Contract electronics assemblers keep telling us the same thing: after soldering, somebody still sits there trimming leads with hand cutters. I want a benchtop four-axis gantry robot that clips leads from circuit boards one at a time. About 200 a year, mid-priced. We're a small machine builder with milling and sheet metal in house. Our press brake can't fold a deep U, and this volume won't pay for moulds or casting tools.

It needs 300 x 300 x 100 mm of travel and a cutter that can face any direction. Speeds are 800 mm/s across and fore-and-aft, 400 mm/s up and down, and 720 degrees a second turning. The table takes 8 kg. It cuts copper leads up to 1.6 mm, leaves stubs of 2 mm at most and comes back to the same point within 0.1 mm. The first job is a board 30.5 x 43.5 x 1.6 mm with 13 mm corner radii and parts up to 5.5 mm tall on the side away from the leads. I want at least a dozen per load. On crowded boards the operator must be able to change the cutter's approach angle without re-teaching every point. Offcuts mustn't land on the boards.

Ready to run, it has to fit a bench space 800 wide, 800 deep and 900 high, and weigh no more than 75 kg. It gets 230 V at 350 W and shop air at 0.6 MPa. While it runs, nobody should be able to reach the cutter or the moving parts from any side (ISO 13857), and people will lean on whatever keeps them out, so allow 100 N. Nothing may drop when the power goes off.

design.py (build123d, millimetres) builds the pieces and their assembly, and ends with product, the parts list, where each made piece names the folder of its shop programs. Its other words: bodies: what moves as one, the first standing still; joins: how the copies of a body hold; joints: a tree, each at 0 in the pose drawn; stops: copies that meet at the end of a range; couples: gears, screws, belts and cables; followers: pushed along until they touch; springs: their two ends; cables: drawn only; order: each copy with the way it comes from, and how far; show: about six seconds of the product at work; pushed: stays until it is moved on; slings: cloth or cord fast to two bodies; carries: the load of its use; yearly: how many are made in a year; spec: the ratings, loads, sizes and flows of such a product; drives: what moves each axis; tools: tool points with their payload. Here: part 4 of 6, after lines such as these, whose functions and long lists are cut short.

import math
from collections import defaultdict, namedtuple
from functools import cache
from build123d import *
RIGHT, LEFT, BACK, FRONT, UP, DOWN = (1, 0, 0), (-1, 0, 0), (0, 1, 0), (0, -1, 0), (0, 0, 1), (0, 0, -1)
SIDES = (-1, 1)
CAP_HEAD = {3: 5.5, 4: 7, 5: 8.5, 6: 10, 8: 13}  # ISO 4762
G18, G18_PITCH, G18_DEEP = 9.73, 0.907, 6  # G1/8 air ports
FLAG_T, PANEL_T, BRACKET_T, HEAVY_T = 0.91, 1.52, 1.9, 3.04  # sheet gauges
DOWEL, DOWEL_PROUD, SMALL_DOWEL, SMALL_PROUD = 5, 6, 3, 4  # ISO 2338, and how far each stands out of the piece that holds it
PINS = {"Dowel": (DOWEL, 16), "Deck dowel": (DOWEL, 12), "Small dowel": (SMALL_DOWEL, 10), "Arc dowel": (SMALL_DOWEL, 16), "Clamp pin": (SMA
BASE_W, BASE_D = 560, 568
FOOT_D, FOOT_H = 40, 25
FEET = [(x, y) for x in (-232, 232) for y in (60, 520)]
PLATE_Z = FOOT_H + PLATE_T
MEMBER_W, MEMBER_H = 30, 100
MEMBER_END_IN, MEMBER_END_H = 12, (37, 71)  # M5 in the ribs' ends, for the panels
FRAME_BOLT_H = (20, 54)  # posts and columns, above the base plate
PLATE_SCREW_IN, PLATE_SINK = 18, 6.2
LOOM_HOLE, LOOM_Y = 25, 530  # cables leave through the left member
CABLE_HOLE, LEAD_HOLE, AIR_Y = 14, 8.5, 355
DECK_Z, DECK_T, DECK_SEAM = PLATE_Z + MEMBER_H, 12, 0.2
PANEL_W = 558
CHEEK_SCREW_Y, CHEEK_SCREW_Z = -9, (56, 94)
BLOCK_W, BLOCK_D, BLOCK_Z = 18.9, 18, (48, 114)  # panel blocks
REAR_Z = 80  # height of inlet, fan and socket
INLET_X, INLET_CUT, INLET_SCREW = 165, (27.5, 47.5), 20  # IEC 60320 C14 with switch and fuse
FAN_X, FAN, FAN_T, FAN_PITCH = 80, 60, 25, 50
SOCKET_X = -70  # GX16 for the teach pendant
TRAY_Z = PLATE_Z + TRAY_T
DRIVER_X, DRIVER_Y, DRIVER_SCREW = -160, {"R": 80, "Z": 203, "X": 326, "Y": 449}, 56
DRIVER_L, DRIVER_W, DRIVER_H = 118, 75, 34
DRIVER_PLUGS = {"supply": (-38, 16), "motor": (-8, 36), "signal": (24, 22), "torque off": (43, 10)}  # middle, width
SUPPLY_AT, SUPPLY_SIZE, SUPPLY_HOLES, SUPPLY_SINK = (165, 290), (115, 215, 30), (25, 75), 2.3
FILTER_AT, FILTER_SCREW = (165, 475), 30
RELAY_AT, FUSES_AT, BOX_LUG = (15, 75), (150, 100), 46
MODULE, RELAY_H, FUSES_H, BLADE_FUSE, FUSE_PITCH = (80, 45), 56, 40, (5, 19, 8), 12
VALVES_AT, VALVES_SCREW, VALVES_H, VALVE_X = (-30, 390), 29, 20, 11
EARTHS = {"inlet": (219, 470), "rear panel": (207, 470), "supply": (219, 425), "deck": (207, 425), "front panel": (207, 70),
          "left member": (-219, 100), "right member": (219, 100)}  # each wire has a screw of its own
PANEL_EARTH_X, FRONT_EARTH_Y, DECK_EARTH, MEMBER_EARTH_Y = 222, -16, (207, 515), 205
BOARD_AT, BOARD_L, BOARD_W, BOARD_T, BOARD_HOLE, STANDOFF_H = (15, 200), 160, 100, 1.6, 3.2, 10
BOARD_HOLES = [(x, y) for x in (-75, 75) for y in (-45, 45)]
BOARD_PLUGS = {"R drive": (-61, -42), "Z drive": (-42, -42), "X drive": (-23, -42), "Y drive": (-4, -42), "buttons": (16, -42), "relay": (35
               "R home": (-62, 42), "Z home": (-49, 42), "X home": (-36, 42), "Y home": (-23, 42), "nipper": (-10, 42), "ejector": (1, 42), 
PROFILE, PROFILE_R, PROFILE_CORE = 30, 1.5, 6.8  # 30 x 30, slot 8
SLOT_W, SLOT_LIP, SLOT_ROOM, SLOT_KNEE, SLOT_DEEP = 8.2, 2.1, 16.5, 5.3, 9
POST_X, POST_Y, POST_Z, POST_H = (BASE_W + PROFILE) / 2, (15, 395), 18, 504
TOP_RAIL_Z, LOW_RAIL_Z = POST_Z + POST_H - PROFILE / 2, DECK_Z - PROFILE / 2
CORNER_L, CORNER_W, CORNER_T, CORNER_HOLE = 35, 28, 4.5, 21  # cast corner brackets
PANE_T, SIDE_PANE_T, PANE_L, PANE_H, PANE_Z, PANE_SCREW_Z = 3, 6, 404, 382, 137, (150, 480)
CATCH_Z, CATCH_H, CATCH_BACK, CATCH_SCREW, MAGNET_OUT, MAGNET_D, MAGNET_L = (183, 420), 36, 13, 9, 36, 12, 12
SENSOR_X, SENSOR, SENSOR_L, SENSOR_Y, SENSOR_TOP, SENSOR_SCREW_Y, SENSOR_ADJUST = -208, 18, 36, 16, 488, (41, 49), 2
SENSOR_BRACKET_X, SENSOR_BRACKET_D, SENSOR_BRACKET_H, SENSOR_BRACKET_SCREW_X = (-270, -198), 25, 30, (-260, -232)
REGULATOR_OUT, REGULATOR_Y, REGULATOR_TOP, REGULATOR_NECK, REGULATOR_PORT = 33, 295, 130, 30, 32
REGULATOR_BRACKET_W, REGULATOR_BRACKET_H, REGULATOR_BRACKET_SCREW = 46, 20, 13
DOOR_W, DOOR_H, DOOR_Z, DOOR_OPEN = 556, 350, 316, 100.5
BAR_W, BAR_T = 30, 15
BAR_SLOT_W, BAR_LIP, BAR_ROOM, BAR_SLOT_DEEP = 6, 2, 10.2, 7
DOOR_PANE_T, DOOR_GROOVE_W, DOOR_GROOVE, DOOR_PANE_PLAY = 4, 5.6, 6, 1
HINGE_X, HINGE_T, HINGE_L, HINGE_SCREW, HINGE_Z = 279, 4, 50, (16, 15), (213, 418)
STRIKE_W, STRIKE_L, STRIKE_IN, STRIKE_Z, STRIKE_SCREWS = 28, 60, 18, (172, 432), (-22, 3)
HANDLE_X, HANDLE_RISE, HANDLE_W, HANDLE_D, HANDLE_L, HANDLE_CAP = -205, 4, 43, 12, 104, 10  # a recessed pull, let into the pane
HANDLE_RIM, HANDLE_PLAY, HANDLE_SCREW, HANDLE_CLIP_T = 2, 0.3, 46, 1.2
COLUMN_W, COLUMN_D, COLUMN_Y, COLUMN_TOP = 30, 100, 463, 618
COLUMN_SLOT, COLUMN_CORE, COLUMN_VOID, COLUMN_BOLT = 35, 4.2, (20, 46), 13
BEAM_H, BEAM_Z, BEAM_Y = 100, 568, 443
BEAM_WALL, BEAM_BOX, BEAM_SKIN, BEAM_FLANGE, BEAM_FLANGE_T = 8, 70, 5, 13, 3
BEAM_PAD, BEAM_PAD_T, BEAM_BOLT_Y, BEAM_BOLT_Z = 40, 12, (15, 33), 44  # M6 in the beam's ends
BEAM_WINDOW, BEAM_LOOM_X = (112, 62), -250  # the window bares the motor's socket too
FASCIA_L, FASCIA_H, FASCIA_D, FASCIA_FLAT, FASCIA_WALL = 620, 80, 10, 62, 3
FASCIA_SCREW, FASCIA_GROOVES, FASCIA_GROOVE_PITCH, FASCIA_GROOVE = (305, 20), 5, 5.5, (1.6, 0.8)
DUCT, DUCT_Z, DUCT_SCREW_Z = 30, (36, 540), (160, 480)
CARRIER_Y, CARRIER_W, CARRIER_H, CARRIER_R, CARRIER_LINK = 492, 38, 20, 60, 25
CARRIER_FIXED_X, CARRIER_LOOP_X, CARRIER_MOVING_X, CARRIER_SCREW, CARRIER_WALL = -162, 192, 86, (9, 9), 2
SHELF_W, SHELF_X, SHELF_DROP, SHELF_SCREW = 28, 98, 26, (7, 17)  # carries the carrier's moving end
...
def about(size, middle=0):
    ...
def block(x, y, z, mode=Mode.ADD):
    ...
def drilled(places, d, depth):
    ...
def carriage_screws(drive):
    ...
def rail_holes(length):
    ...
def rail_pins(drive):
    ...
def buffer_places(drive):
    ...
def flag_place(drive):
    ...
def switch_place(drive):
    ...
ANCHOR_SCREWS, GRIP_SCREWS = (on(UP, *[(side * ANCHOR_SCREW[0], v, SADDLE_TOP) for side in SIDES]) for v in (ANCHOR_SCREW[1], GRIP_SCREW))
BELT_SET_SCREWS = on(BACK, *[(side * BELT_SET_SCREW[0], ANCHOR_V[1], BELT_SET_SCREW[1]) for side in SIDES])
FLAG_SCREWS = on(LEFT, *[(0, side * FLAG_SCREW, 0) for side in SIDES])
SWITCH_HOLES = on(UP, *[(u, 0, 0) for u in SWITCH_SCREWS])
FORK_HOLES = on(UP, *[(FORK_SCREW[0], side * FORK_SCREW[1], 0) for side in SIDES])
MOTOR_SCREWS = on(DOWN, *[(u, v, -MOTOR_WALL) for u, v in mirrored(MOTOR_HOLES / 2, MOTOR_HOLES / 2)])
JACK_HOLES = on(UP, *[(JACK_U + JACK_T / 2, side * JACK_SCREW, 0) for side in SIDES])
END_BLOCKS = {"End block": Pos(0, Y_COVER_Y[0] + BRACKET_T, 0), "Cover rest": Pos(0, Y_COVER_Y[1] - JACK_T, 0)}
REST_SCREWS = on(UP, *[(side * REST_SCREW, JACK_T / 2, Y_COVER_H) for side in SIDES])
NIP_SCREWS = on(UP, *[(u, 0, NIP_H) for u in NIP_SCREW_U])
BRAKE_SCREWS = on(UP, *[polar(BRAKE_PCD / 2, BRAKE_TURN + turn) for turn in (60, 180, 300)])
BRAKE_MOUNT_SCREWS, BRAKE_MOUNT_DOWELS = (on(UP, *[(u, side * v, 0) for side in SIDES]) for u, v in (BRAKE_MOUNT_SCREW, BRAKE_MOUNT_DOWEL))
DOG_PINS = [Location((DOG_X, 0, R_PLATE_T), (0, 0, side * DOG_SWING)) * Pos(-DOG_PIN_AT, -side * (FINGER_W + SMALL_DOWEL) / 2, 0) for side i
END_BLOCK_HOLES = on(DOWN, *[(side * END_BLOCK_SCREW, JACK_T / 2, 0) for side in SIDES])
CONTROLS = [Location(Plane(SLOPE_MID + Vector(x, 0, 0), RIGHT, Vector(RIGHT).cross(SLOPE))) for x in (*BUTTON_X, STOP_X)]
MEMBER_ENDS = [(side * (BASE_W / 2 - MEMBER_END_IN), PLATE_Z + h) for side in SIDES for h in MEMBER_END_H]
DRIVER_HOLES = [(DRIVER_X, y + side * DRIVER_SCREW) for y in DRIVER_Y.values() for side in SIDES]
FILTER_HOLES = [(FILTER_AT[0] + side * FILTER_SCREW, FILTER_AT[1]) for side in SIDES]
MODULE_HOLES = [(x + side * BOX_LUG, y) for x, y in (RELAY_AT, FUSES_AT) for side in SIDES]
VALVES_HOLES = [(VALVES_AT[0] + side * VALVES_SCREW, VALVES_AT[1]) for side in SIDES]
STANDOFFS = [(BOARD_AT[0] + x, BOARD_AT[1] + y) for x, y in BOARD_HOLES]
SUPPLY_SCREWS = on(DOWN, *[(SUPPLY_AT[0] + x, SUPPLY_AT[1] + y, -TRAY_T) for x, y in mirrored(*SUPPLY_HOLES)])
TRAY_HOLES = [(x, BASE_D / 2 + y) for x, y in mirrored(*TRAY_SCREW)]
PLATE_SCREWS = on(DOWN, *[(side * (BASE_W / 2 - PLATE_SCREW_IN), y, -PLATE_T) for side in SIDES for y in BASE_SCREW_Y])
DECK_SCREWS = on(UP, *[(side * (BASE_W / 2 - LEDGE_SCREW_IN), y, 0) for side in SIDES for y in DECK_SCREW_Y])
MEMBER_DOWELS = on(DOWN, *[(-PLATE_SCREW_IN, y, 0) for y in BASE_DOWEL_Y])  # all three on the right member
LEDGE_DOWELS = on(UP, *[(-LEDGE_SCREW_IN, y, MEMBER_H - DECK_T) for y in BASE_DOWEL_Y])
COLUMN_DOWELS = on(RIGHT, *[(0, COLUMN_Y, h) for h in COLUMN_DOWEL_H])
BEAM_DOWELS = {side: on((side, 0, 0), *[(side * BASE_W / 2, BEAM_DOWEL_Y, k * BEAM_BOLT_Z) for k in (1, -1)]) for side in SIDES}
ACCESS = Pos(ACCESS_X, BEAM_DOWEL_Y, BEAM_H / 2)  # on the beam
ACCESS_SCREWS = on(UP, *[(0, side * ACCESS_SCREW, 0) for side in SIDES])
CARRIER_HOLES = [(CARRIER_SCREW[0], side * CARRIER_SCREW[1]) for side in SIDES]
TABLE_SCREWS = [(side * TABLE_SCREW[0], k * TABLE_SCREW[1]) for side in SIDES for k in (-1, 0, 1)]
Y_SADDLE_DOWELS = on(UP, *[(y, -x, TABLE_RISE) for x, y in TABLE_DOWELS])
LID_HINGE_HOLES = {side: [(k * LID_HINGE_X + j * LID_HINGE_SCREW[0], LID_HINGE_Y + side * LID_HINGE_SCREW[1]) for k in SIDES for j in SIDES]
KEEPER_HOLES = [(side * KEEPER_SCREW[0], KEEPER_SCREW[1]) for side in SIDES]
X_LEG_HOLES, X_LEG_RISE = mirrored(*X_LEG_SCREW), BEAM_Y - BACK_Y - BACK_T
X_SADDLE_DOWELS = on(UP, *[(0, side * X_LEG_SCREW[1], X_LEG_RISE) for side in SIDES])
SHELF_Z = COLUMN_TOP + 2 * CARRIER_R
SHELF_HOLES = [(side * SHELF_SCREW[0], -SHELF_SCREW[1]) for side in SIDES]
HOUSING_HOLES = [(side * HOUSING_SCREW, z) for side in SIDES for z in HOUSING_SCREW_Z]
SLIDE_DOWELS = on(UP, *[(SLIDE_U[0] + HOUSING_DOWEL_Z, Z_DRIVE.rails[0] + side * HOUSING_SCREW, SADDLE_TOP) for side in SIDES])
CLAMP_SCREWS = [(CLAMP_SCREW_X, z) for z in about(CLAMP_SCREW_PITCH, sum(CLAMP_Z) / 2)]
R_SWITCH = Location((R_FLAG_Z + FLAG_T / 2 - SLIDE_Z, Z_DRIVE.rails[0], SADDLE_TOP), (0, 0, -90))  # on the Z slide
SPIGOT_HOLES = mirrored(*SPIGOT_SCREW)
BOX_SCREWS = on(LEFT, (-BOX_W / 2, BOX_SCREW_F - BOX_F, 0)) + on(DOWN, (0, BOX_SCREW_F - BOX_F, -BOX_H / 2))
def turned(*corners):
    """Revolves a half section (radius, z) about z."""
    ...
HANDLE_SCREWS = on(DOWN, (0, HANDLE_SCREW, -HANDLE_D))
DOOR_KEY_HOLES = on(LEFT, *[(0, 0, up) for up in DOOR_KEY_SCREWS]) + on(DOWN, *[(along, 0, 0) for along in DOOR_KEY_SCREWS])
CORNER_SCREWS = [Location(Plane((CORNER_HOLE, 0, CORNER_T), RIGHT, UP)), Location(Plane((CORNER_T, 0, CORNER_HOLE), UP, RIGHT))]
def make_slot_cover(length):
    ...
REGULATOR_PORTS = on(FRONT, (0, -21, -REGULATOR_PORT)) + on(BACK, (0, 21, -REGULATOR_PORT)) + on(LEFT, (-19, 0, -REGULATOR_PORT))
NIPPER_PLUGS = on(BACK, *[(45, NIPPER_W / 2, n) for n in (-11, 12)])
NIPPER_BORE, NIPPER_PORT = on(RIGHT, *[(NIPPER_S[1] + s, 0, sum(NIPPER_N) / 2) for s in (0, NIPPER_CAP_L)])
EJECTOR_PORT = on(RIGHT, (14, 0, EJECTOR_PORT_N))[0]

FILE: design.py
@cache
def make_ejector():
    """Sucks at its nozzle and blows into the hose. Origin: on its axis, level with the cutting point."""
    seat = NIPPER_N[1] + HOLDER_T
    with BuildPart() as ejector:
        turned((0, NOZZLE_N), (NOZZLE_D / 2 - 1, NOZZLE_N), (NOZZLE_D / 2, NOZZLE_N + 1), (NOZZLE_D / 2, seat), (SPIGOT_D / 2, seat), (SPIGOT_D / 2, EJECTOR_TOP), (0, EJECTOR_TOP))
        block((EJECTOR_BACK, EJECTOR_PORT.position.X), about(20), (seat, EJECTOR_TOP - 20))
        Hole(SPIGOT_BORE / 2)
        drilled([EJECTOR_PORT], G18, 7)
        drilled([EJECTOR_PORT], 3, 12)
    return ejector.part


@cache
def make_ejector_knob():
    """Sets the ejector's needle valve. Origin: on the ejector's body."""
    with BuildPart() as knob:
        turned((0, 0), (3, 0), (3, 2), (7, 2, 0.5), (7, 8, 1), (0, 8))
        with PolarLocations(7.4, 14):
            Hole(0.9)
    return knob.part


# ================================================================ Where each copy goes, in the order of assembly
PLACES, BODIES, JOINS = defaultdict(list), defaultdict(list), []
IN_DRIVE = {}  # for each axis, the copies that its stops, couples and drive name


def copies(piece, body, *places):
    """Enters copies of a piece on a body and gives their names."""
    first = len(PLACES[piece]) + 1
    PLACES[piece] += places
    names = [f"{piece}-{first + k}" for k in range(len(places))]
    BODIES[body] += names
    return names


def unit(body, at, *pieces):
    """The parts of one bought unit, which share an origin."""
    return [name for piece in pieces for name in copies(piece, body, at)]


def joined(names, to, how):
    JOINS.extend([name, to, how] for name in names)
    return names


def spot(frame, *point):
    return [round(value, 3) for value in (frame * Pos(*point)).position]


def heading(frame, way=UP):
    return [round(value, 5) + 0.0 for value in (frame * Pos(*way)).position - frame.position]


def put(names, way, travel=40):
    return {"put": names, "from": list(way), "travel": travel}


def aside(name, steps, way, travel):
    """A group that is built on the bench and then put on."""
    return [{"group": name, "steps": steps}, put(["@" + name], way, travel)]


def locked(screw):
    """In the drives and on what they shake, screws go in with medium thread lock."""
    return f"{screw}, thread lock"


def size_of(screw):
    return screw.split(",")[0].split()[-1]


def screwed(piece, body, places, travel=None):
    """Screws, nuts or fittings that all go in the same way."""
    return put(copies(piece, body, *places), heading(places[0]), travel or int(size_of(piece).split("x")[1]) + 5)


def bushed(piece, body, places, wall):
    return put(joined(copies(piece, body, *places), wall, "press"), heading(places[0]), 35)


def pinned(piece, body, places, holder, proud=DOWEL_PROUD):
    """Dowels, pressed in until they stand so far out of the face."""
    length = PINS[piece][1]
    return put(joined(copies(piece, body, *sunk(places, length - proud)), holder, "press"), heading(places[0]), length + 5)


def each(piece, body, places, travel=None):
    return [screwed(piece, body, [at], travel) for at in places]


def hammer_nuts(screws, clamped):
    """Under screws whose x runs along the slot: each nut drops in and turns a quarter."""
    return [screwed("Hammer nut", "frame", [at], 12) | {"turn": {"at": spot(at, 0, 0, 0), "axis": heading(at), "angle": 90}} for at in sunk(screws, clamped + SLOT_LIP)]


def fitting(body, at):
    return put(unit(body, at, "Air fitting", "Air fitting collar"), heading(at), 12)


def set_screws(piece, body, pulley, hub_r, flat_r, length):
    """One on the shaft's flat and one square to it."""
    seats = on(RIGHT, (flat_r + length, 0, PULLEY_HUB_L / 2)) + on(BACK, (0, hub_r + length, PULLEY_HUB_L / 2))
    return each(locked(piece), body, within(pulley, seats))


def belt_steps(drive, parts):
    """Motor, idler and belt of one axis; the belt's ends are clamped while the clamp still lies open."""
    name, fixed, frame = drive.name, drive.fixed, drive.frame
    out, saddle, motor, rotor = heading(frame), frame * Pos(drive.pose, 0, 0), frame * Pos(drive.pulley, 0, 0), f"{name} rotor"
    face, pulley = motor * Pos(0, 0, -MOTOR_WALL), motor * Pos(0, 0, BELT_MID - IDLER_L / 2 - PULLEY_HUB_L)
    kind = "Z motor" if drive is Z_DRIVE else "Motor"
    parts["stator"], encoder = unit(fixed, face * Rot(0, 0, drive.plug), f"{kind} stator", f"{kind} encoder")
    parts["rotor"], parts["pulley"] = copies(f"{kind} rotor", rotor, face) + copies("Motor pulley", rotor, pulley)
    steps = aside(f"{name} motor", [put([parts["stator"], encoder, parts["rotor"]], out), put([parts["pulley"]], out, 55),
                                    *set_screws("Set screw M4x4", rotor, pulley, MOTOR_SHAFT_D / 2, MOTOR_SHAFT_D / 2 - 0.5, 4)], heading(frame, DOWN), 110)
    steps.append(screwed(locked("Cap screw M4x12"), fixed, within(motor, sunk(MOTOR_SCREWS, -MOTOR_FLANGE_T)), 90))

    fork = frame * Pos(drive.idler, 0, 0)
    middle = fork * Pos(0, 0, BELT_MID)
    parts["idler"], core = copies("Idler", f"{name} idler", middle) + copies("Idler sleeve", fixed, middle)
    steps += aside(f"{name} tensioner", [put(copies("Tensioner", fixed, fork), out), put([parts["idler"], core], heading(frame, RIGHT), 30),
                                         put(copies("Idler pin", fixed, fork * Pos(0, 0, IDLER_PLAY)), heading(frame, DOWN))], out, 50)
    steps.append(screwed(locked("Cap screw M4x12"), fixed, within(fork, sunk(FORK_HOLES, -FORK_FOOT_T))))

    back, parts["grip"] = PITCH_R + BELT_BACK, copies("Belt grip", drive.moving, saddle)[0]
    return steps + [put(copies("Belt anchor", drive.moving, saddle), out), put(copies(f"{name} belt", fixed, middle), out) | {"in_place": "threaded"}, put([parts["grip"]], out),
                    put(copies("Belt plate", drive.moving, saddle * Location(Plane((0, back, ANCHOR_W[1]), LEFT, BACK))), out),
                    screwed(locked("Set screw M4x6"), drive.moving, within(saddle, sunk(BELT_SET_SCREWS, ANCHOR_V[1] - back - BRACKET_T - BELT_SET_SCREW[2])))]


def drive_steps(drive, wall):
    """One axis. The first rail is screwed down against its pins; the second only once the saddle has brought it into line."""
    fixed, frame, parts = drive.fixed, drive.frame, IN_DRIVE.setdefault(drive.name, {})
    out, saddle, kind = heading(frame), frame * Pos(drive.pose, 0, 0), "Z" if drive is Z_DRIVE else "Long"
    steps = [pinned("Small dowel", fixed, within(frame, rail_pins(drive)), wall, RAIL_PIN_PROUD), *belt_steps(drive, parts)]

    def rail_screws(v, hidden, riders):
        """Those that lie open, and then the others with the riders pushed along, by whole teeth of the belt."""
        holes, way = rail_holes(drive.rail_l), -math.copysign(BELT_PITCH * math.ceil((drive.stroke + drive.blocks) / BELT_PITCH), drive.pose)
        first, second = (screwed(locked("Cap screw M3x12"), fixed, [frame * Pos(u, v, RAIL_H - RAIL_SINK) for u in holes if hidden(abs(u - drive.pose)) == later]) for later in (False, True))
        return [first, second | {"aside": {rider: [way * k for k in heading(frame, RIGHT)] for rider in riders}}]

    for v in drive.rails:
        blocks = copies(f"{kind} carriage", drive.moving, *[saddle * Pos(side * drive.blocks, v, 0) for side in SIDES])
        steps.append(put(copies(f"{kind} rail", fixed, frame * Pos(0, v, 0)) + blocks, out))
        if v == drive.rails[0]:
            steps += rail_screws(v, lambda off: abs(off - drive.blocks) < CARRIAGE_L / 2 + CAP_HEAD[3] / 2, blocks)
    buffers, switch, flag = within(frame, buffer_places(drive)), frame * switch_place(drive), saddle * flag_place(drive)
    pairs = [unit(fixed, at, "Buffer", "Buffer sleeve") for at in buffers]
    steps += [put(pair, out) for pair in pairs] + [screwed(locked("Cap screw M6x25"), fixed, sunk(buffers, -BUFFER_SLEEVE[2]))]
    steps += [put(copies("Home switch", fixed, switch), out), screwed(locked("Cap screw M3x8"), fixed, within(switch, sunk(SWITCH_HOLES, -SWITCH_FOOT_T)))]

    piece, dowels = {"X": ("X saddle", X_SADDLE_DOWELS), "Y": ("Y saddle", Y_SADDLE_DOWELS), "Z": ("Z slide", SLIDE_DOWELS)}[drive.name]
    parts["buffers"], parts["saddle"] = [pair[0] for pair in pairs], copies(piece, drive.moving, saddle)[0]
    steps += aside(piece, [put([parts["saddle"]], out), pinned("Dowel", drive.moving, within(saddle, dowels), parts["saddle"]), put(copies("Home flag", drive.moving, flag), heading(flag, LEFT), 10),
                           screwed(locked("Button screw M3x6"), drive.moving, within(flag, sunk(FLAG_SCREWS, -FLAG_T)))], out, 60)
    steps.append(screwed(locked("Cap screw M3x10"), drive.moving, within(saddle, sunk(carriage_screws(drive), SADDLE_SINK) + sunk(ANCHOR_SCREWS + GRIP_SCREWS, ANCHOR_SINK))))
    return steps + [step for v in drive.rails[1:] for step in rail_screws(v, lambda off: off < EAR_U + CAP_HEAD[3], BODIES[drive.moving])]


def jack_screw(drive):
    return screwed(locked("Cap screw M4x20"), drive.fixed, within(drive.frame, on(LEFT, (drive.jack + JACK_SINK, 0, BELT_MID))))


def electrics_steps():
    floor = Pos(0, 0, TRAY_Z)
    steps = [put(copies("Tray", "frame", floor), UP)]
    steps += [put(unit("frame", floor * Pos(*SUPPLY_AT), "Power supply", "Supply terminals", "Terminal cover"), UP), screwed("Button screw M4x8", "frame", within(floor, sunk(SUPPLY_SCREWS, SUPPLY_SINK)))]
    steps += [put(unit("frame", floor * Pos(DRIVER_X, y), "Driver", "Driver plugs"), UP) for y in DRIVER_Y.values()]
    steps.append(put(copies("Mains filter", "frame", floor * Pos(*FILTER_AT)) + copies("Filter terminals", "frame", *[floor * Location(FILTER_AT, turn) for turn in (0, 180)]), UP, 70))
    steps.append(put(copies("Fuse block", "frame", floor * Pos(*FUSES_AT)), UP, 70))
    steps += [put(copies("Safety relay", "frame", floor * Pos(*RELAY_AT)) + copies("Earth terminal", "frame", *[floor * Pos(*at) for at in EARTHS.values()]), UP, 70)]
    lugs = [(x, y, t) for holes, t in ((DRIVER_HOLES, 3), (FILTER_HOLES + MODULE_HOLES, 2)) for x, y in holes]
    steps += [screwed("Cap screw M4x8", "frame", within(floor, on(UP, *lugs)), 70), screwed("Earth screw M4x6", "frame", [floor * Pos(*at, 1) for at in EARTHS.values()], 70)]
    bank = floor * Pos(*VALVES_AT)
    steps += aside("valve bank", [put(copies("Manifold", "frame", bank) + copies("Valve", "frame", *[bank * Pos(side * VALVE_X, 0, VALVES_H) for side in SIDES]), UP),
                                  *[fitting("frame", at) for at in VALVE_PORTS]], UP, 70)
    steps.append(screwed("Cap screw M4x25", "frame", within(floor, on(UP, *[(x, y, VALVES_H) for x, y in VALVES_HOLES])), 70))
    return steps + [screwed("Standoff", "frame", within(floor, on(UP, *STANDOFFS)), 20), put(copies("Controller board", "frame", BOARD), UP),
                    screwed("Button screw M3x6", "frame", within(BOARD, on(UP, *[(x, y, BOARD_T) for x, y in BOARD_HOLES])))]


def base_steps():
    steps = [put(copies("Base plate", "frame", Pos(0, 0, PLATE_Z)), UP)] + [put(unit("frame", Pos(x, y, FOOT_H), "Foot stud", "Foot"), DOWN, 30) for x, y in FEET]
    steps += aside("tray", electrics_steps(), UP, 20) + [screwed("Cap screw M5x16", "frame", [Pos(x, y, TRAY_Z) for x, y in TRAY_HOLES], 70)]
    for side, piece, lug in zip(SIDES, ("Left member", "Right member"), MEMBER_LUGS):
        at, wall = Pos(side * BASE_W / 2, 0, PLATE_Z), side * (BASE_W / 2 - MEMBER_W)
        name, = copies(piece, "frame", at)
        member = [put([name], UP), pinned("Dowel", "frame", within(at, on(DOWN, *[(side * place.position.X, place.position.Y) for place in MEMBER_DOWELS])), name),
                  pinned("Dowel", "frame", within(at, on((side, 0, 0), *[place.position for place in COLUMN_DOWELS])), name),
                  put(copies("Earth terminal", "frame", lug), heading(lug), 10), screwed("Earth screw M4x6", "frame", [lug * Pos(0, 0, 1)])]
        if side > 0:
            member.append(pinned("Deck dowel", "frame", within(at, LEDGE_DOWELS), name))
        else:
            member += [bushed("Loom bush", "frame", on(RIGHT, *[(wall, LOOM_Y, PLATE_Z + h) for h in FRAME_BOLT_H]), name), bushed("Air tube bush", "frame", on(RIGHT, (wall, AIR_Y, PLATE_Z + FRAME_BOLT_H[1])), name)]
        steps += aside(piece, member, UP, 110)
    return steps + [screwed("Cap screw M6x12", "frame", within(Pos(0, 0, PLATE_Z), sunk(PLATE_SCREWS, PLATE_SINK)))]


def deck_steps():
    """The deck goes on when all is wired, and comes off the same way for service: up, and out through the door."""
    top, pulley = Pos(0, 0, DECK_Z), Y_DRIVE.frame * Pos(Y_DRIVE.pulley, 0, 0)
    steps = [put(copies("Deck", "frame", top), UP), put(copies("Earth terminal", "frame", DECK_LUG), DOWN), screwed("Earth screw M4x6", "frame", [DECK_LUG * Pos(0, 0, 1)]),
             bushed("Lead bush", "frame", [Y_DRIVE.frame * Pos(SWITCH_CABLE_U, Y_DRIVE.rails[0], 0)], "Deck-1"), *drive_steps(Y_DRIVE, "Deck-1"),
             put(copies("Nip guard", "frame", pulley), UP), screwed(locked("Cap screw M3x25"), "frame", within(pulley, sunk(NIP_SCREWS, ANCHOR_SINK))),
             *[put(copies(piece, "frame", top * end), UP) for piece, end in END_BLOCKS.items()],
             screwed("Cap screw M5x20", "frame", [top * end * at * Pos(0, 0, DECK_T) for end in END_BLOCKS.values() for at in END_BLOCK_HOLES]), jack_screw(Y_DRIVE)]
    return [{"group": "deck", "steps": steps}, {"put": ["@deck"], "path": [[0, 0, 60], [0, -640, 0]]}, screwed("Sunk screw M4x20", "frame", within(top, DECK_SCREWS))]


def cover_steps():
    """The Y cover slides in under the table, so that the belt is tensioned with table and fixture left in place."""
    top = Pos(0, 0, DECK_Z)
    return [put(copies("Y cover", "frame", top * Pos(0, Y_COVER_Y[0], 0)), FRONT, Y_COVER_Y[1]),
            *[screwed(f"Button screw M{m}x8", "frame", within(top, on(FRONT, *[(side * x, Y_COVER_Y[0], z) for side in SIDES]))) for m, (x, z) in Y_COVER_SCREWS.items()],
            screwed("Button screw M3x8", "frame", within(top * END_BLOCKS["Cover rest"], REST_SCREWS))]


def panel_earth(lug):
    return [screwed("Button screw M4x8", "frame", [lug * Location((0, 0, -PANEL_T), (180, 0, 0))]), put(copies("Earth terminal", "frame", lug), heading(lug), 10), screwed("Lock nut", "frame", [lug * Pos(0, 0, 1)], 10)]


def front_steps():
    end = PANEL_W / 2
    steps = [put(copies("Panel block", "frame", *[Pos(side * (BASE_W / 2 - MEMBER_END_IN), 0, BLOCK_Z[0]) for side in SIDES]), FRONT),
             screwed("Cap screw M5x20", "frame", on(FRONT, *[(x, 6 - BLOCK_D, z) for x, z in MEMBER_ENDS]))]
    panel = copies("Front panel", "frame", Pos())
    front = [put(panel, UP), *[put(joined(copies("Panel cheek", "frame", Pos(side * (end - PANEL_T / 2), 0, 0)), panel[0], "weld"), (side, 0, 0), 20) for side in SIDES]]
    for name, at in zip(BUTTONS, CONTROLS):
        body, cap = ("Stop button body", "Stop button head") if name == "stop" else ("Button body", "Button cap")
        front.append(put(copies(body, "frame", at) + copies(cap, f"{name} button", at), heading(at)))
    front.append(screwed("Panel nut", "frame", [at * Pos(0, 0, -PANEL_T) * Rot(180, 0, 0) for at in CONTROLS], 40))
    steps += aside("front panel", front + panel_earth(FRONT_LUG), FRONT, 60)
    return steps + [screwed("Black screw M4x8", "frame", on((side, 0, 0), *[(side * end, CHEEK_SCREW_Y, z) for z in CHEEK_SCREW_Z])) for side in SIDES]

def rear_steps():
    outside, fan = BASE_D + PANEL_T, Location(Plane((FAN_X, BASE_D, REAR_Z), RIGHT, FRONT))
    fan_holes = mirrored(FAN_PITCH / 2, FAN_PITCH / 2)
    rear = [put(copies("Rear panel", "frame", Pos(0, BASE_D, 0)), UP), put(unit("frame", INLET, "Mains inlet", "Mains switch"), BACK),
            screwed("Sunk screw M3x10", "frame", [INLET * Pos(side * INLET_SCREW, 0, 3) for side in SIDES]),
            screwed("Nut M3", "frame", on(FRONT, *[(INLET_X + side * INLET_SCREW, BASE_D, REAR_Z) for side in SIDES]), 40),
            put(unit("frame", fan, "Fan frame", "Fan rotor"), FRONT), screwed("Button screw M4x35", "frame", on(BACK, *[(FAN_X + x, outside, REAR_Z + z) for x, z in fan_holes])),
            screwed("Lock nut", "frame", [fan * Pos(x, y, FAN_T) for x, y in fan_holes], 20),
            put(copies("Pendant socket", "frame", *on(BACK, (SOCKET_X, BASE_D, REAR_Z))), FRONT), screwed("Panel nut", "frame", on(BACK, (SOCKET_X, outside, REAR_Z)), 20)]
    return aside("rear panel", rear + panel_earth(REAR_LUG), BACK, 60) + [screwed("Button screw M5x10", "frame", on(BACK, *[(x, outside, z) for x, z in MEMBER_ENDS]))]


def bridge_steps():
    """The left column, the beam onto its dowels, and then the right column onto those of member and beam."""
    wall, frame, at = BASE_W / 2 + (COLUMN_W - COLUMN_VOID[0]) / 2, X_DRIVE.frame, Pos(0, BEAM_Y, BEAM_Z)
    left, right = ([put(copies(piece, "frame", Pos(side * POST_X, COLUMN_Y, FOOT_H)), (side, 0, 0)),
                    screwed("Cap screw M8x16", "frame", on((side, 0, 0), *[(side * wall, COLUMN_Y + k * COLUMN_BOLT, PLATE_Z + h) for k in SIDES for h in FRAME_BOLT_H]), 50)]
                   for side, piece in zip(SIDES, ("Left column", "Right column")))
    left_bolts, right_bolts = (screwed("Cap screw M6x20", "frame", on((side, 0, 0), *[(side * wall, BEAM_Y + y, BEAM_Z + k * BEAM_BOLT_Z) for y in BEAM_BOLT_Y for k in SIDES]), 50) for side in SIDES)
    beam = [put(copies("Beam", "frame", at), UP), *[pinned("Dowel", "frame", within(at, places), "Beam-1") for places in BEAM_DOWELS.values()],
            bushed("Beam bush", "frame", on(BACK, (BEAM_LOOM_X, BEAM_Y + BEAM_BOX, BEAM_Z)), "Beam-1"), bushed("Lead bush", "frame", [frame * Pos(SWITCH_CABLE_U, X_DRIVE.rails[0], 0)], "Beam-1"),
            *drive_steps(X_DRIVE, "Beam-1"), put(copies("Jack block", "frame", frame * Pos(JACK_U, 0, 0)), FRONT),
            screwed("Cap screw M4x25", "frame", within(frame, sunk(JACK_HOLES, -JACK_H))), jack_screw(X_DRIVE),
            put(copies("Access cover", "frame", at * ACCESS), UP), screwed("Button screw M4x8", "frame", within(at * ACCESS, sunk(ACCESS_SCREWS, -BRACKET_T)))]
    steps = left + aside("beam", beam, RIGHT, 30) + [left_bolts, *right, right_bolts]
    face, back = COLUMN_Y - COLUMN_D / 2, COLUMN_Y + COLUMN_D / 2
    return steps + [put(copies("Beam cover", "frame", Pos(0, face, BEAM_Z)), FRONT),
                    screwed("Black button screw M4x16", "frame", on(FRONT, *[(x, face - FASCIA_D, BEAM_Z + z) for x, z in mirrored(*FASCIA_SCREW)])),
                    put(copies("Column cap", "frame", *[Pos(side * POST_X, COLUMN_Y, COLUMN_TOP) for side in SIDES]), UP),
                    screwed("Button screw M5x10", "frame", on(UP, *[(x, COLUMN_Y + y, COLUMN_TOP + BRACKET_T) for x, y in mirrored(POST_X, COLUMN_SLOT)])),
                    put(copies("Wiring duct", "frame", Pos(-POST_X, back, DUCT_Z[0])), BACK), screwed("Button screw M4x8", "frame", on(BACK, *[(-POST_X, back + 1.5, z) for z in DUCT_SCREW_Z]), 45)]


def r_steps():
    """The R unit: shaft, bearings, stop, motor and belt in their housing."""
    axis, top = Pos(SHAFT_X, SHAFT_Y, 0), HOUSING_Z + HOUSING_H
    keyed, plate = axis * Rot(0, 0, 180), axis * Pos(0, 0, top)  # the flat and the cam's finger point away from the dog
    low, width = HOUSING_Z + BEARING_SHOULDER, SHAFT_BEARING[2]
    pulley, face, dog = keyed * Pos(0, 0, R_PULLEY_Z), plate * Pos(R_CENTRES, 0, 0), plate * Location((DOG_X, 0, R_PLATE_T), (0, 0, 180))
    small = axis * Location((R_CENTRES, 0, R_PULLEY_Z), (0, 0, 180 / R_TEETH[1]))
    shaft, spindle = copies("Tool shaft", "spindle", axis * Pos(0, 0, HOUSING_Z)), copies("R spindle", "spindle", keyed * Pos(0, 0, low))
    pin = copies("Shaft pin", "spindle", *on(RIGHT, (SHAFT_X, SHAFT_Y, HOUSING_Z + SHAFT_PIN_Z)))
    motor_plate = [put(copies("R motor plate", "ram", plate), UP), pinned("Small dowel", "ram", within(plate, DOG_PINS), "R motor plate-1", PINS["Small dowel"][1] - R_PLATE_T)]
    IN_DRIVE["R"] = {"pins": motor_plate[-1]["put"]}
    belted = [put(copies("R shaft pulley", "spindle", pulley), UP), put(copies("R motor pulley", "R rotor", small), UP),
              put(copies("R belt", "ram", axis * Pos(0, 0, R_PULLEY_Z + PULLEY_HUB_L + PULLEY_FLANGE_T + R_PULLEY_FACE / 2)), UP) | {"in_place": "wound"}]  # looped round them while they lie loose

    def bearing(z):
        return put(copies("Shaft bearing outer ring", "ram", axis * Pos(0, 0, z)) + copies("Shaft bearing inner ring", "spindle", axis * Pos(0, 0, z)), UP, 70)

    def on_spindle(piece, z):
        return put(copies(piece, "spindle", keyed * Pos(0, 0, z)), UP, 55)

    return [put(copies("R housing", "ram", axis * Pos(0, 0, HOUSING_Z)), UP), bearing(low),
            put(copies("Inner spacer", "spindle", axis * Pos(0, 0, low + width)), UP, 70),
            bearing(low + width + SPACER_L), put(copies("Wave washer", "ram", axis * Pos(0, 0, top - WAVE_T)), UP), *aside("R motor plate", motor_plate, UP, 40),
            screwed(locked("Sunk screw M4x12"), "ram", [plate * Pos(x, y, R_PLATE_T) for x, y in mirrored(R_PLATE_SCREW, R_PLATE_SCREW)]),
            put(copies("Stop dog", "dog", dog), UP), screwed("Shoulder screw", "ram", [dog], 20),
            *aside("shaft", [put(shaft, UP), put(joined(spindle, shaft[0], "glue"), UP, 50), put(joined(pin, shaft[0], "press"), RIGHT, 20)], DOWN, 120),
            on_spindle("Pulley collar", top - WAVE_T), on_spindle("Stop cam", CAM_Z),
            put(unit("ram", face, "R motor stator", "R motor encoder") + copies("R motor rotor", "R rotor", face * Rot(0, 0, 180 / R_TEETH[1])), DOWN),
            screwed(locked("Cap screw M3x8"), "ram", [face * Pos(x, y, R_PLATE_T) for x, y in mirrored(R_MOTOR_HOLES / 2, R_MOTOR_HOLES / 2)]),
            *aside("R belt and pulleys", belted, UP, 55),  # both flanged pulleys go on inside the belt; the motor is then drawn outward in its slots and tightened
            on_spindle("Pulley collar", R_PULLEY_TOP), on_spindle("R home flag", R_FLAG_Z), screwed("Spindle nut", "spindle", [axis * Pos(0, 0, R_FLAG_Z + FLAG_T)], 20),
            *set_screws("Set screw M4x6", "spindle", pulley, SPINDLE_NECK / 2, SPINDLE_FLAT[0], 6), *set_screws("Set screw M3x4", "R rotor", small, 2.5, 2, 4)]


def brake_steps():
    seat = Z_DRIVE.frame * Pos(Z_DRIVE.pulley, 0, 0)
    return [pinned("Small dowel", "head", within(seat, BRAKE_MOUNT_DOWELS), "Back plate-1", SMALL_PROUD), put(copies("Brake mount", "head", seat), FRONT, 50),
            screwed(locked("Cap screw M4x30"), "head", within(seat, sunk(BRAKE_MOUNT_SCREWS, PLATE_SINK - BRAKE_MOUNT_H))),
            put(copies("Friction plate", "head", seat * Pos(0, 0, BRAKE_MOUNT_H)), FRONT), put(copies("Shaft key", "Z rotor", seat * Pos(0, 0, -MOTOR_WALL) * KEYWAY), LEFT, 10),
            put(copies("Brake disc", "Z rotor", BRAKE) + unit("head", BRAKE, "Brake armature", "Brake body"), FRONT),
            screwed(locked("Cap screw M3x40"), "head", within(BRAKE, sunk(BRAKE_SCREWS, -BRAKE_L)))]


def head_steps():
    rear, low = BACK_Y + BACK_T, BACK_Z[0]
    switch, shelf = R_HOME, Pos(SHELF_X, rear, SHELF_Z)
    plate = [put(copies("Back plate", "head", Pos(HEAD_X, BACK_Y, low)), UP), bushed("Head bush", "head", on(BACK, (HEAD_X + BACK_HOLE_AT[0], rear, BACK_HOLE_AT[1])), "Back plate-1"),
             put(copies("Carrier shelf", "head", shelf), BACK), screwed(locked("Cap screw M4x12"), "head", within(shelf, on(BACK, *[(x, HEAVY_T, z) for x, z in SHELF_HOLES]))),
             *drive_steps(Z_DRIVE, "Back plate-1"), *brake_steps(),
             put(copies("Switch spacer", "ram", *within(switch, sunk(SWITCH_HOLES, R_SWITCH_RISE))), FRONT),
             put(copies("Home switch", "ram", switch), FRONT), screwed(locked("Cap screw M3x16"), "ram", within(switch, sunk(SWITCH_HOLES, -SWITCH_FOOT_T))),
             put(copies("Cable clamp", "ram", CLIP), FRONT), screwed(locked("Button screw M5x8"), "ram", [CLIP * Pos(0, 0, CLIP_LEGS)])]
    steps = aside("Z axis", plate, FRONT, 160) + [screwed(locked("Cap screw M5x16"), "head", on(FRONT, *[(HEAD_X + x, BACK_Y + TABLE_SINK, BEAM_Z + z) for x, z in X_LEG_HOLES]), 40)]
    steps[-1]["aside"] = {name: [0, 0, 8 * BELT_PITCH] for name in BODIES["ram"]}  # the slide is pushed up to bare the upper two
    steps += aside("R unit", r_steps(), FRONT, 90)
    steps.append(screwed(locked("Cap screw M5x20"), "ram", on(FRONT, *[(SHAFT_X + x, SHAFT_Y + HOUSING_BACK - HOUSING_FLANGE_T, HOUSING_Z + z) for x, z in HOUSING_HOLES]), 90))
    floor, pad = copies("Head floor", "head", Pos(HEAD_X, BACK_Y, low)), copies("Buffer pad", "head", *on(DOWN, (SHAFT_X, Z_PAD_Y, low + FLOOR_T)))
    steps += aside("head floor", [put(floor, UP), put(joined(pad, floor[0], "glue"), UP)], DOWN, 160)
    IN_DRIVE["Z"]["buffers"][:0] = pad
    screws = copies(locked("Cap screw M4x20"), "head", *on(BACK, *[(HEAD_X + side * FLOOR_SCREW, rear, low + FLOOR_T / 2) for side in SIDES]))
    steps += [{"put": screws, "path": [[0, 22, 0], [0, 0, -60]]}, jack_screw(Z_DRIVE)]

    fixed, moving = Pos(CARRIER_FIXED_X, CARRIER_Y, COLUMN_TOP), Pos(CARRIER_MOVING_X, CARRIER_Y, SHELF_Z)
    holes = on(UP, *[(x, y, CARRIER_WALL) for x, y in CARRIER_HOLES])
    steps += [put(copies("Cable carrier", "frame", fixed), BACK, 60), screwed("Button screw M4x8", "frame", within(fixed, holes), 30), screwed("Button screw M4x12", "head", within(moving, holes), 30),
              screwed("Lock nut", "head", within(moving, on(DOWN, *[(x, y, -HEAVY_T) for x, y in CARRIER_HOLES])), 15)]
    cover, flank, top = (copies(piece, "head", Pos(HEAD_X, HEAD_Y, HEAD_Z + z)) for piece, z in (("Head cover", 0), ("Head side", 0), ("Head top", HEAD_H)))
    steps += aside("head cover", [put(cover, UP), put(joined(flank, cover[0], "weld"), RIGHT), put(joined(joined(top, cover[0], "weld"), flank[0], "weld"), UP)], UP, 300)
    steps += [screwed("Button screw M4x8", "head", on((side, 0, 0), *[(HEAD_X + side * HEAD_W / 2, rear - BACK_T / 2, HEAD_Z + z) for z in HEAD_SCREW_Z])) for side in SIDES]
    ties = copies("Cable tie", "head", *[HOOD_TIE * Pos(0, k * TIE_PITCH, 0) for k in (-1, 0, 1)])
    return steps + [screwed("Black button screw M3x8", "head", on(FRONT, (HEAD_X, HEAD_Y, low + FLOOR_T / 2))),
                    put(joined(ties, cover[0], "tie"), LEFT) | {"in_place": "tied"}]


def tool_steps():
    side, up, box = heading(TOOL, BACK), heading(TOOL), TOOL * Pos(BOX_S, BOX_F, BOX_N)
    ejector, spigot = TOOL * Pos(EJECTOR_S, 0, 0), box * Pos(0, SPIGOT_F - BOX_F, BOX_H / 2)
    front = on(BACK, *[(x, BOX_D, z) for x, z in mirrored(*WINDOW_SCREW)])
    nipper = [put(unit("nipper", TOOL, "Nipper body", "Nipper cap") + copies("Front blade", "front blade", TOOL) + copies("Rear blade", "rear blade", TOOL), UP),
              screwed("Black set screw M4x5", "nipper", within(TOOL, NIPPER_PLUGS)), fitting("nipper", TOOL * NIPPER_PORT), put(copies("Nipper plate", "nipper", TOOL), side),
              screwed(locked("Black screw M3x16"), "nipper", within(TOOL, on(BACK, *[(s, NIPPER_W / 2 + NIPPER_PLATE_T, n) for s, n in NIPPER_SCREWS]))),
              put(copies("Nozzle holder", "nipper", TOOL), up), screwed(locked("Cap screw M3x10"), "nipper", within(TOOL, on(UP, *[(s, f, NIPPER_N[1] + HOLDER_T - ANCHOR_SINK) for s, f in NIPPER_TOP_SCREWS]))),
              *aside("ejector", [put(copies("Ejector", "nipper", ejector) + copies("Ejector knob", "nipper", ejector * on(LEFT, (EJECTOR_BACK, 0, EJECTOR_KNOB_N))[0]), up), fitting("nipper", ejector * EJECTOR_PORT)], up, 50),
              screwed("Black screw M4x8", "nipper", within(ejector, on(LEFT, (-NOZZLE_D / 2 - 8, 0, NIPPER_N[1] + HOLDER_T / 2))))]
    body = joined(copies("Shaft clamp", "spindle", TIP), "Tool shaft-1", "clamp")
    clamp = [pinned("Clamp pin", "spindle", within(TIP, on(BACK, (0, 0, CLAMP_PIN_Z))), "Tool shaft-1", PINS["Clamp pin"][1] / 2),
             *aside("clamp", [put(body, UP), pinned("Arc dowel", "spindle", within(TIP, on(BACK, *[(x, ARC_F, z) for x, z in ARC_DOWELS])), body[0], SMALL_PROUD)], DOWN, 40),
             screwed("Black screw M4x25", "spindle", within(TIP, on(FRONT, *[(x, -CLAMP_BACK, z) for x, z in CLAMP_SCREWS]))),
             put(copies("Tilt arc", "spindle", TIP), side), screwed(locked("Cap screw M4x12"), "spindle", within(TIP, on(BACK, *[(x, ARC_F + ARC_T - ARC_SINK, z) for x, z in ARC_SCREWS])))]
    filter_block = copies("Filter block", "nipper", box)
    window, *pads = (box * Location(Plane((0, f, 0), RIGHT, BACK)) for f in (BOX_D - WINDOW_T, *[FILTER_TONGUE - k * FOAM_T for k in range(FOAM_PADS, 0, -1)]))
    scrap_box = [put(copies("Scrap box", "nipper", box), side), put(copies("Box window", "nipper", window), side),
                 put(joined(copies("Window plug", "nipper", window * Pos(0, 0, WINDOW_T)), "Box window-1", "snap"), side, 12),
                 screwed("Black button screw M3x8", "nipper", within(box, front)), put(copies("Hose spigot", "nipper", spigot), up),
                 screwed(locked("Black screw M3x14"), "nipper", [spigot * Pos(x, y, SPIGOT_FLANGE_T) for x, y in SPIGOT_HOLES])]
    return clamp + aside("nipper", nipper, heading(TOOL, FRONT), 80) + [
        screwed("Tilt screw M4x16", "nipper", within(TOOL, on(BACK, *[(s, ARC_F + ARC_T, n) for s, n in (polar(ARC_R, angle) for angle in TILT_SCREWS)]))),
        put(filter_block, side), screwed(locked("Button screw M3x12"), "nipper", within(TOOL, on(BACK, *[(s, FILTER_F + FILTER_FLOOR, n) for s, n in FILTER_SCREWS])), 55),
        *[put(joined(copies("Filter foam", "nipper", at), filter_block[0], "press"), side, 45) for at in pads],
        *aside("scrap box", scrap_box, side, 30), *each("Black screw M3x10", "nipper", within(box, BOX_SCREWS))]


def fixture_steps():
    table, on_base, on_lid = Pos(0, TABLE_Y, TABLE_TOP), FIXTURE * Pos(0, 0, FIXTURE_T), FIXTURE * Pos(0, 0, FIXTURE_T + LID_T)
    top, latch_block = copies("Table", "table", table), copies("Latch block", "table", FIXTURE)
    steps = [put(top, UP), screwed(locked("Cap screw M5x12"), "table", [table * Pos(x, y, -TABLE_SINK) for x, y in TABLE_SCREWS]),
             pinned("Dowel", "table", within(table, on(UP, *DOWELS)), top[0])]
    latch = [put(copies("Latch spring", "table", FIXTURE * on(BACK, (0, LATCH_SPRING_SEATS[0], LATCH_SPRING_Z))[0]), FRONT, 25), put(copies("Hook", "hook", FIXTURE), FRONT, 25),
             put(joined(copies("Hook pin", "table", FIXTURE * on(RIGHT, (-LATCH_W / 2, *HOOK_PIVOT))[0]), latch_block[0], "press"), RIGHT, 25)]
    steps += aside("fixture", [put(copies("Fixture base", "table", FIXTURE), UP), put(latch_block, DOWN),
                               screwed(locked("Cap screw M3x10"), "table", [on_base * Pos(0, y, -ANCHOR_SINK) for y in LATCH_SCREW_Y])], UP, 30)
    steps += [screwed("Cap screw M5x12", "table", [table * Pos(x, y, FIXTURE_T - TABLE_SINK) for x, y in FIXTURE_SCREWS])]
    lid = [put(copies("Fixture lid", "lid", on_base), UP), put(copies("Keeper", "lid", on_lid), UP), screwed(locked("Sunk screw M3x6"), "lid", [on_lid * Pos(x, y, KEEPER_T) for x, y in KEEPER_HOLES]),
           put(copies("Lid stop", "lid", FIXTURE), DOWN), screwed(locked("Cap screw M3x8"), "lid", within(FIXTURE, on(DOWN, *[(0, y, LID_STOP_SINK) for y in LID_STOP_SCREW_Y])))]
    steps += aside("lid", lid, UP, 40) + latch + [put(copies("Hinge bar", "table", on_base * Pos(0, LID_HINGE_Y, 0)), UP, 20)]
    for side in SIDES:
        at = on_lid * Location((side * LID_HINGE_X, LID_HINGE_Y, 0), (0, 0, 90))
        steps.append(put(copies("Lid hinge fixed leaf", "table", at) + copies("Lid hinge moving leaf", "lid", at), UP, 20))
    return steps + [screwed(locked(piece), body, [on_lid * Pos(x, y, LID_HINGE_T) for x, y in LID_HINGE_HOLES[side]]) for piece, body, side in (("Button screw M3x12", "table", 1), ("Button screw M3x5", "lid", -1))]


def in_slot(point, along, face):
    """A place over a profile's slot."""
    return Location(Plane(point, along, face))


def guard_steps():
    steps, posts, half = [], {}, PROFILE / 2
    for side in SIDES:
        out, x = (side, 0, 0), side * POST_X
        for piece, y in zip(("Front post", "Rear post"), POST_Y):
            posts[side, y] = copies(piece, "frame", Location((x, y, POST_Z), (0, 0, 90 - 90 * side)))
            caps = [put(joined(copies("Post cap", "frame", *on(way, (x, y, z))), posts[side, y][0], "press"), way, 11) for way, z in ((DOWN, POST_Z), (UP, POST_Z + POST_H))]
            steps += [*aside(posts[side, y][0] + " with caps", [put(posts[side, y], out), *caps], out, 40), screwed("Cap screw M6x30", "frame", on(out, *[(side * (POST_X + half - SLOT_DEEP), y, PLATE_Z + h) for h in FRAME_BOLT_H]), 45)]
        rails = copies("Side rail", "frame", *[in_slot((x, POST_Y[0] + half, z), RIGHT, BACK) for z in (LOW_RAIL_Z, TOP_RAIL_Z)])
        steps.append(put(rails, out))
        for y, along, z, face in ((POST_Y[0] + half, BACK, TOP_RAIL_Z - half, DOWN), (POST_Y[1] - half, FRONT, TOP_RAIL_Z - half, DOWN),
                                  (POST_Y[0] + half, BACK, LOW_RAIL_Z - half, DOWN), (POST_Y[1] - half, FRONT, LOW_RAIL_Z + half, UP)):
            corner = in_slot((x, y, z), along, face)
            steps += [*hammer_nuts(within(corner, CORNER_SCREWS), CORNER_T), put(copies("Corner bracket", "frame", corner), out)]
            steps += [{"put": copies("Cap screw M5x12", "frame", at), "path": [heading(at, (0, 0, 40)), [side * 40, 0, 0]]} for at in within(corner, CORNER_SCREWS)]
        steps.append(put(joined(copies("Side rail strip", "frame", in_slot((x, sum(POST_Y) / 2, TOP_RAIL_Z + half), BACK, UP)), rails[1], "snap"), UP, 10))
    rail = copies("Front rail", "frame", in_slot((-BASE_W / 2, POST_Y[0], TOP_RAIL_Z), UP, RIGHT))
    steps += [put(rail, FRONT), *each("Cap screw M8x40", "frame", [on((side, 0, 0), (side * (POST_X + half - SLOT_DEEP), POST_Y[0], TOP_RAIL_Z))[0] for side in SIDES], 55)]
    steps += [put(joined(copies("Front rail strip", "frame", in_slot(point, RIGHT, face)), rail[0], "snap"), face, 10) for point, face in (((0, 0, TOP_RAIL_Z), FRONT), ((0, half, TOP_RAIL_Z + half), UP))]
    for piece, (side, low, high) in POST_STRIPS.items():
        steps.append(put(joined(copies(piece, "frame", in_slot((side * POST_X, 0, (low + high) / 2), UP, FRONT)), posts[side, POST_Y[0]][0], "snap"), FRONT, 10))

    for z in CATCH_Z:
        plate = in_slot((-POST_X, PROFILE, z), RIGHT, BACK)
        screws = [in_slot((-POST_X, PROFILE + HEAVY_T, z + side * CATCH_SCREW), UP, BACK) for side in SIDES]
        steps += hammer_nuts(screws, HEAVY_T) + aside(f"catch at {z}", [put(copies("Catch plate", "frame", plate), BACK), put(copies("Door magnet", "frame", plate * Pos(MAGNET_OUT, 0, 0)), FRONT),
                                                                        screwed("Button screw M4x8", "frame", [plate * Pos(MAGNET_OUT, 0, HEAVY_T)])], BACK, 20) + [screwed("Button screw M5x10", "frame", screws)]
    sensor = Pos(SENSOR_X, PROFILE, SENSOR_TOP)
    screws = [in_slot((x, PROFILE + BRACKET_T, TOP_RAIL_Z), RIGHT, BACK) for x in SENSOR_BRACKET_SCREW_X]
    steps += hammer_nuts(screws, BRACKET_T) + aside("door sensor", [put(copies("Sensor bracket", "frame", sensor), UP), put(copies("Door sensor", "frame", sensor), DOWN),
                                                                   screwed("Black screw M3x8", "frame", [Pos(SENSOR_X, y, SENSOR_TOP + BRACKET_T) for y in SENSOR_SCREW_Y], 40)], BACK, 30)
    steps.append(screwed("Button screw M5x8", "frame", screws, 30))

    outside = POST_X + half
    screws = [in_slot((-outside - HEAVY_T, REGULATOR_Y + side * REGULATOR_BRACKET_SCREW, LOW_RAIL_Z), BACK, LEFT) for side in SIDES]
    steps += [*hammer_nuts(screws, HEAVY_T), put(copies("Regulator bracket", "frame", Pos(-outside, REGULATOR_Y, REGULATOR_TOP)), LEFT), screwed("Button screw M5x10", "frame", screws)]
    inlet, outlet, gauge = within(REGULATOR, REGULATOR_PORTS)
    steps += aside("regulator", [put(copies("Regulator", "frame", REGULATOR), UP), fitting("frame", inlet), fitting("frame", outlet), put(unit("frame", gauge, "Gauge", "Gauge dial"), LEFT, 15)], DOWN, 45)
    steps.append(screwed("Regulator ring", "frame", [REGULATOR * Pos(0, 0, HEAVY_T)], 45))
    for side in SIDES:
        screws = [in_slot((side * (outside + SIDE_PANE_T), y, z), UP, (side, 0, 0)) for y in POST_Y for z in PANE_SCREW_Z]
        steps += [*hammer_nuts(screws, SIDE_PANE_T), put(copies("Side pane", "frame", in_slot((side * outside, sum(POST_Y) / 2, PANE_Z), (0, side, 0), (side, 0, 0))), (side, 0, 0), 6),
                  screwed("Button screw M5x12", "frame", screws)]
    return steps


def rear_guard_steps():
    """It slides in from behind, on the members and between the columns; its washers and screws come in through the door's opening."""
    pane, clamped = copies("Rear pane", "frame", Pos()), PANE_T + PANE_WASHER[2] + PANE_WAVE_WASHER[2]
    cheeks = [put(joined(copies("Rear pane cheek", "frame", Pos(side * (REAR_PANE_W + PANE_T) / 2, 0, 0)), pane[0], "glue"), (side, 0, 0), 20) for side in SIDES]
    left, right = ([in_slot((side * (BASE_W / 2 - clamped), REAR_CHEEK_SCREW_Y, z), UP, (-side, 0, 0)) for z in REAR_CHEEK_SCREW_Z] for side in SIDES)
    steps = hammer_nuts(left + right, clamped) + aside("rear guard", [put(pane, UP), *cheeks], BACK, 100)
    for screws in (left, right):
        for piece, depth in (("Pane washer", clamped - PANE_T), ("Pane wave washer", PANE_WAVE_WASHER[2]), ("Button screw M5x10", 0)):
            steps.append({"put": copies(piece, "frame", *sunk(screws, depth)), "path": [heading(screws[0], (0, 0, 40)), [0, -BASE_D, 0]]})
    return steps

def door_steps():
    middle, face = BAR_T / 2, (BAR_T - DOOR_PANE_T) / 2
    handle = DOOR * in_slot((HANDLE_X, face, DOOR_Z + HANDLE_RISE), RIGHT, FRONT)
    caps = [handle * Rot(0, 0, turn) for turn in (0, 180)]
    pane = DOOR * in_slot((0, face + DOOR_PANE_T, DOOR_Z), RIGHT, FRONT)
    steps = [put(copies("Door pane", "door", pane), UP), put(copies("Door gasket", "door", pane), UP) | {"in_place": "wound"},
             put(copies("Handle grip", "door", handle) + copies("Handle cap", "door", *caps), heading(handle)), put(copies("Handle clip", "door", *caps), heading(handle, DOWN)),
             screwed("Button screw M4x8", "door", [at * screw for at in caps for screw in sunk(HANDLE_SCREWS, -HANDLE_CLIP_T)])]
    steps += [put(copies("Door rail", "door", DOOR * in_slot((0, middle, DOOR_Z + side * DOOR_H / 2), (0, 0, -side), RIGHT)), (0, 0, side)) for side in SIDES]
    for side, piece in zip(SIDES, ("Catch stile", "Hinge stile")):
        inward = (-side, 0, 0)
        corners = [DOOR * in_slot((side * DOOR_W / 2, middle, DOOR_Z + k * DOOR_H / 2), inward, (0, 0, -k)) for k in SIDES]
        steps += aside(piece, [put(copies(piece, "door", DOOR * in_slot((side * DOOR_W / 2, middle, DOOR_Z), inward, UP)), UP),
                               *[put(copies("Door corner key", "door", at), heading(at, DOWN), 70) for at in corners]], heading(DOOR, (side, 0, 0)), 70)
        steps += [screwed("Set screw M4x6", "door", within(at, sunk(holes, BAR_SLOT_DEEP - 6))) for at in corners for holes in (DOOR_KEY_HOLES[:2], DOOR_KEY_HOLES[2:])]
    strikes = [DOOR * in_slot((STRIKE_IN - DOOR_W / 2, BAR_T, z), (-side, 0, 0), BACK) for side, z in zip(SIDES, STRIKE_Z)]
    steps += [put(copies("Strike plate", "door", *strikes), heading(strikes[0])), screwed("Sunk screw M3x8", "door", [at * Pos(0, y, HEAVY_T) for at in strikes for y in STRIKE_SCREWS])]
    hinges = [in_slot((HINGE_X, 0, z), RIGHT, FRONT) for z in HINGE_Z]
    steps += [put(copies("Door hinge fixed leaf", "frame", at) + copies("Door hinge moving leaf", "door", DOOR * at), heading(DOOR, RIGHT), 30) for at in hinges]
    steps.append(screwed("Sunk screw M5x10", "door", [DOOR * at * Pos(-HINGE_SCREW[0], side * HINGE_SCREW[1], HINGE_T) for at in hinges for side in SIDES], 11))
    screws = [at * Location((HINGE_SCREW[0], side * HINGE_SCREW[1], HINGE_T), (0, 0, 90)) for at in hinges for side in SIDES]
    return hammer_nuts(screws, HINGE_T) + aside("door", steps, FRONT, 30) + [screwed("Sunk screw M5x10", "frame", screws, 11)]


BUSHES = {"Loom bush": (LOOM_HOLE, MEMBER_W), "Beam bush": (LOOM_HOLE, 8), "Air tube bush": (CABLE_HOLE, MEMBER_W), "Head bush": (BACK_HOLE, BACK_T), "Lead bush": (LEAD_HOLE, DECK_T)}
BUTTONS = {"start": 2, "reset": 2, "mode": 2, "stop": 4}  # and their strokes
R_HOME = Z_DRIVE.frame * Pos(Z_DRIVE.pose, 0, R_SWITCH_RISE) * R_SWITCH
CLIP = Z_DRIVE.frame * Pos(Z_DRIVE.pose + CLIP_AT[0], CLIP_AT[1], SADDLE_TOP)
BRAKE = Z_DRIVE.frame * Pos(Z_DRIVE.pulley, 0, BRAKE_Z)
HOOD_TIE = Pos(HEAD_X - HEAD_W / 2, HEAD_Y + TIE_SLOT_Y, HEAD_Z + sum(TIE_SLOT_Z[1:]) / 2)
BOARD = Pos(*BOARD_AT, TRAY_Z + STANDOFF_H)
VALVE_PORTS = within(Pos(*VALVES_AT, TRAY_Z + VALVES_H / 2), on(FRONT, (0, -25, 0)) + on(BACK, *[(side * VALVE_X, 25, 0) for side in SIDES]))
INLET = Location(Plane((INLET_X, BASE_D + PANEL_T, REAR_Z), LEFT, BACK))
REAR_LUG, FRONT_LUG = Location(Plane((PANEL_EARTH_X, BASE_D, REAR_Z), LEFT, FRONT)), Location((PANEL_EARTH_X, FRONT_EARTH_Y, FOOT_H + PANEL_T), (0, 0, 90))
DECK_LUG = Location(Plane((*DECK_EARTH, DECK_Z - DECK_T), RIGHT, DOWN))
MEMBER_LUGS = [Location(Plane((side * (BASE_W / 2 - MEMBER_W), MEMBER_EARTH_Y, PLATE_Z + MEMBER_END_H[0]), (0, 0, -side), (-side, 0, 0))) for side in SIDES]
REGULATOR = Pos(-POST_X - PROFILE / 2 - REGULATOR_OUT, REGULATOR_Y, REGULATOR_TOP)
FIXTURE = Pos(FIXTURE_X, FIXTURE_Y, TABLE_TOP)
TIP = Location(Plane((SHAFT_X, SHAFT_Y, TIP_Z), LEFT, UP))
TOOL = TIP * Rot(0, -TILT, 0)
DOOR = Pos(HINGE_X, -HINGE_T, 0) * Rot(0, 0, DOOR_OPEN) * Pos(-HINGE_X, HINGE_T, 0)
POST_STRIPS = {"Left post strip": (-1, POST_Z + 3, POST_Z + POST_H - 3), "Low post strip": (1, POST_Z + 3, HINGE_Z[0] - HINGE_L / 2 - 1),
               "Middle post strip": (1, HINGE_Z[0] + HINGE_L / 2 + 1, HINGE_Z[1] - HINGE_L / 2 - 1), "High post strip": (1, HINGE_Z[1] + HINGE_L / 2 + 1, POST_Z + POST_H - 3)}

ORDER = base_steps() + rear_steps() + bridge_steps() + head_steps() + deck_steps() + front_steps() + fixture_steps() + cover_steps() + tool_steps() + guard_steps() + rear_guard_steps() + door_steps()


def make_post_strip(name):
    return make_slot_cover(POST_STRIPS[name][2] - POST_STRIPS[name][1])


# ================================================================ Cables and air tubes
BEND = 3.6  # radius of a laid cable's bends, times its diameter
POWER, SIGNAL, LEAD, WIRE, TUBE, HOSE = 6, 4, 3, 2.5, 6, 15  # diameters
HOSE_RISE = 22
TUBE_LOOPS = [[((36, 310, 690), (-0.1, -0.85, -0.5)), ((-102, 228, 495), (-0.2, 0.4, -1))],  # where each tube hangs above and below the lower tie, and which way it runs there
              [((42, 310, 688), (-0.1, -0.85, -0.5)), ((-49, 235, 490), (-0.05, 0.2, -1))]]
TUBE_TIE = Location((0, 224, 620), (65, 0, 0)) * Rot(0, 0, -35)
BLACK, GREY, CLEAR_TUBE = "black rubber", "grey plastic", "clear"


def passing(body, point, way):
    return [body, [round(value, 2) for value in Vector(point)], [round(value, 4) + 0.0 for value in Vector(way).normalized()]]


def laid(body, d, *corners):
    """A run in straight lines, with a bend at each corner."""
    corners = [Vector(corner) for corner in corners]
    ways = [(b - a).normalized() for a, b in zip(corners, corners[1:])]
    points = [(corners[0], ways[0])]
    for corner, before, after in zip(corners[1:], ways, ways[1:]):
        lead = max(BEND * d * math.tan(math.radians(before.get_angle(after)) / 2), 1)
        if (corner - points[-1][0]).length > lead + 2:
            points.append((corner - before * lead, before))
        points.append((corner + after * lead, after))
    if (corners[-1] - points[-1][0]).dot(ways[-1]) < 2:
        points.pop()
    return [passing(body, *point) for point in points + [(corners[-1], ways[-1])]]


def cable(d, finish, *runs):
    return {"d": d, "finish": finish, "through": [point for run in runs for point in run]}


def fixed_cable(d, finish, *corners):
    return cable(d, finish, laid("frame", d, *corners))


def off_board(plug, height, shift=0):
    """Straight up from a plug on the controller board."""
    x, y, z = spot(BOARD, BOARD_PLUGS[plug][0] + shift, BOARD_PLUGS[plug][1], BOARD_T)
    return [(x, y, z), (x, y, height)]


def off_driver(axis, plug, height):
    x, y, z = DRIVER_X + DRIVER_W / 2 + 12, DRIVER_Y[axis] + DRIVER_PLUGS[plug][0], TRAY_Z + 19
    return [(x, y, z), (x + 24, y, z), (x + 24, y, height)]


def off_module(at, tall, side, x, height):
    y, z = at[1] + side * (MODULE[1] / 2 + 8), TRAY_Z + tall / 2
    return [(at[0] + x, y, z), (at[0] + x, y + side * 20, z), (at[0] + x, y + side * 20, height)]


def off_relay(side, x, height):
    return off_module(RELAY_AT, RELAY_H, side, x, height)
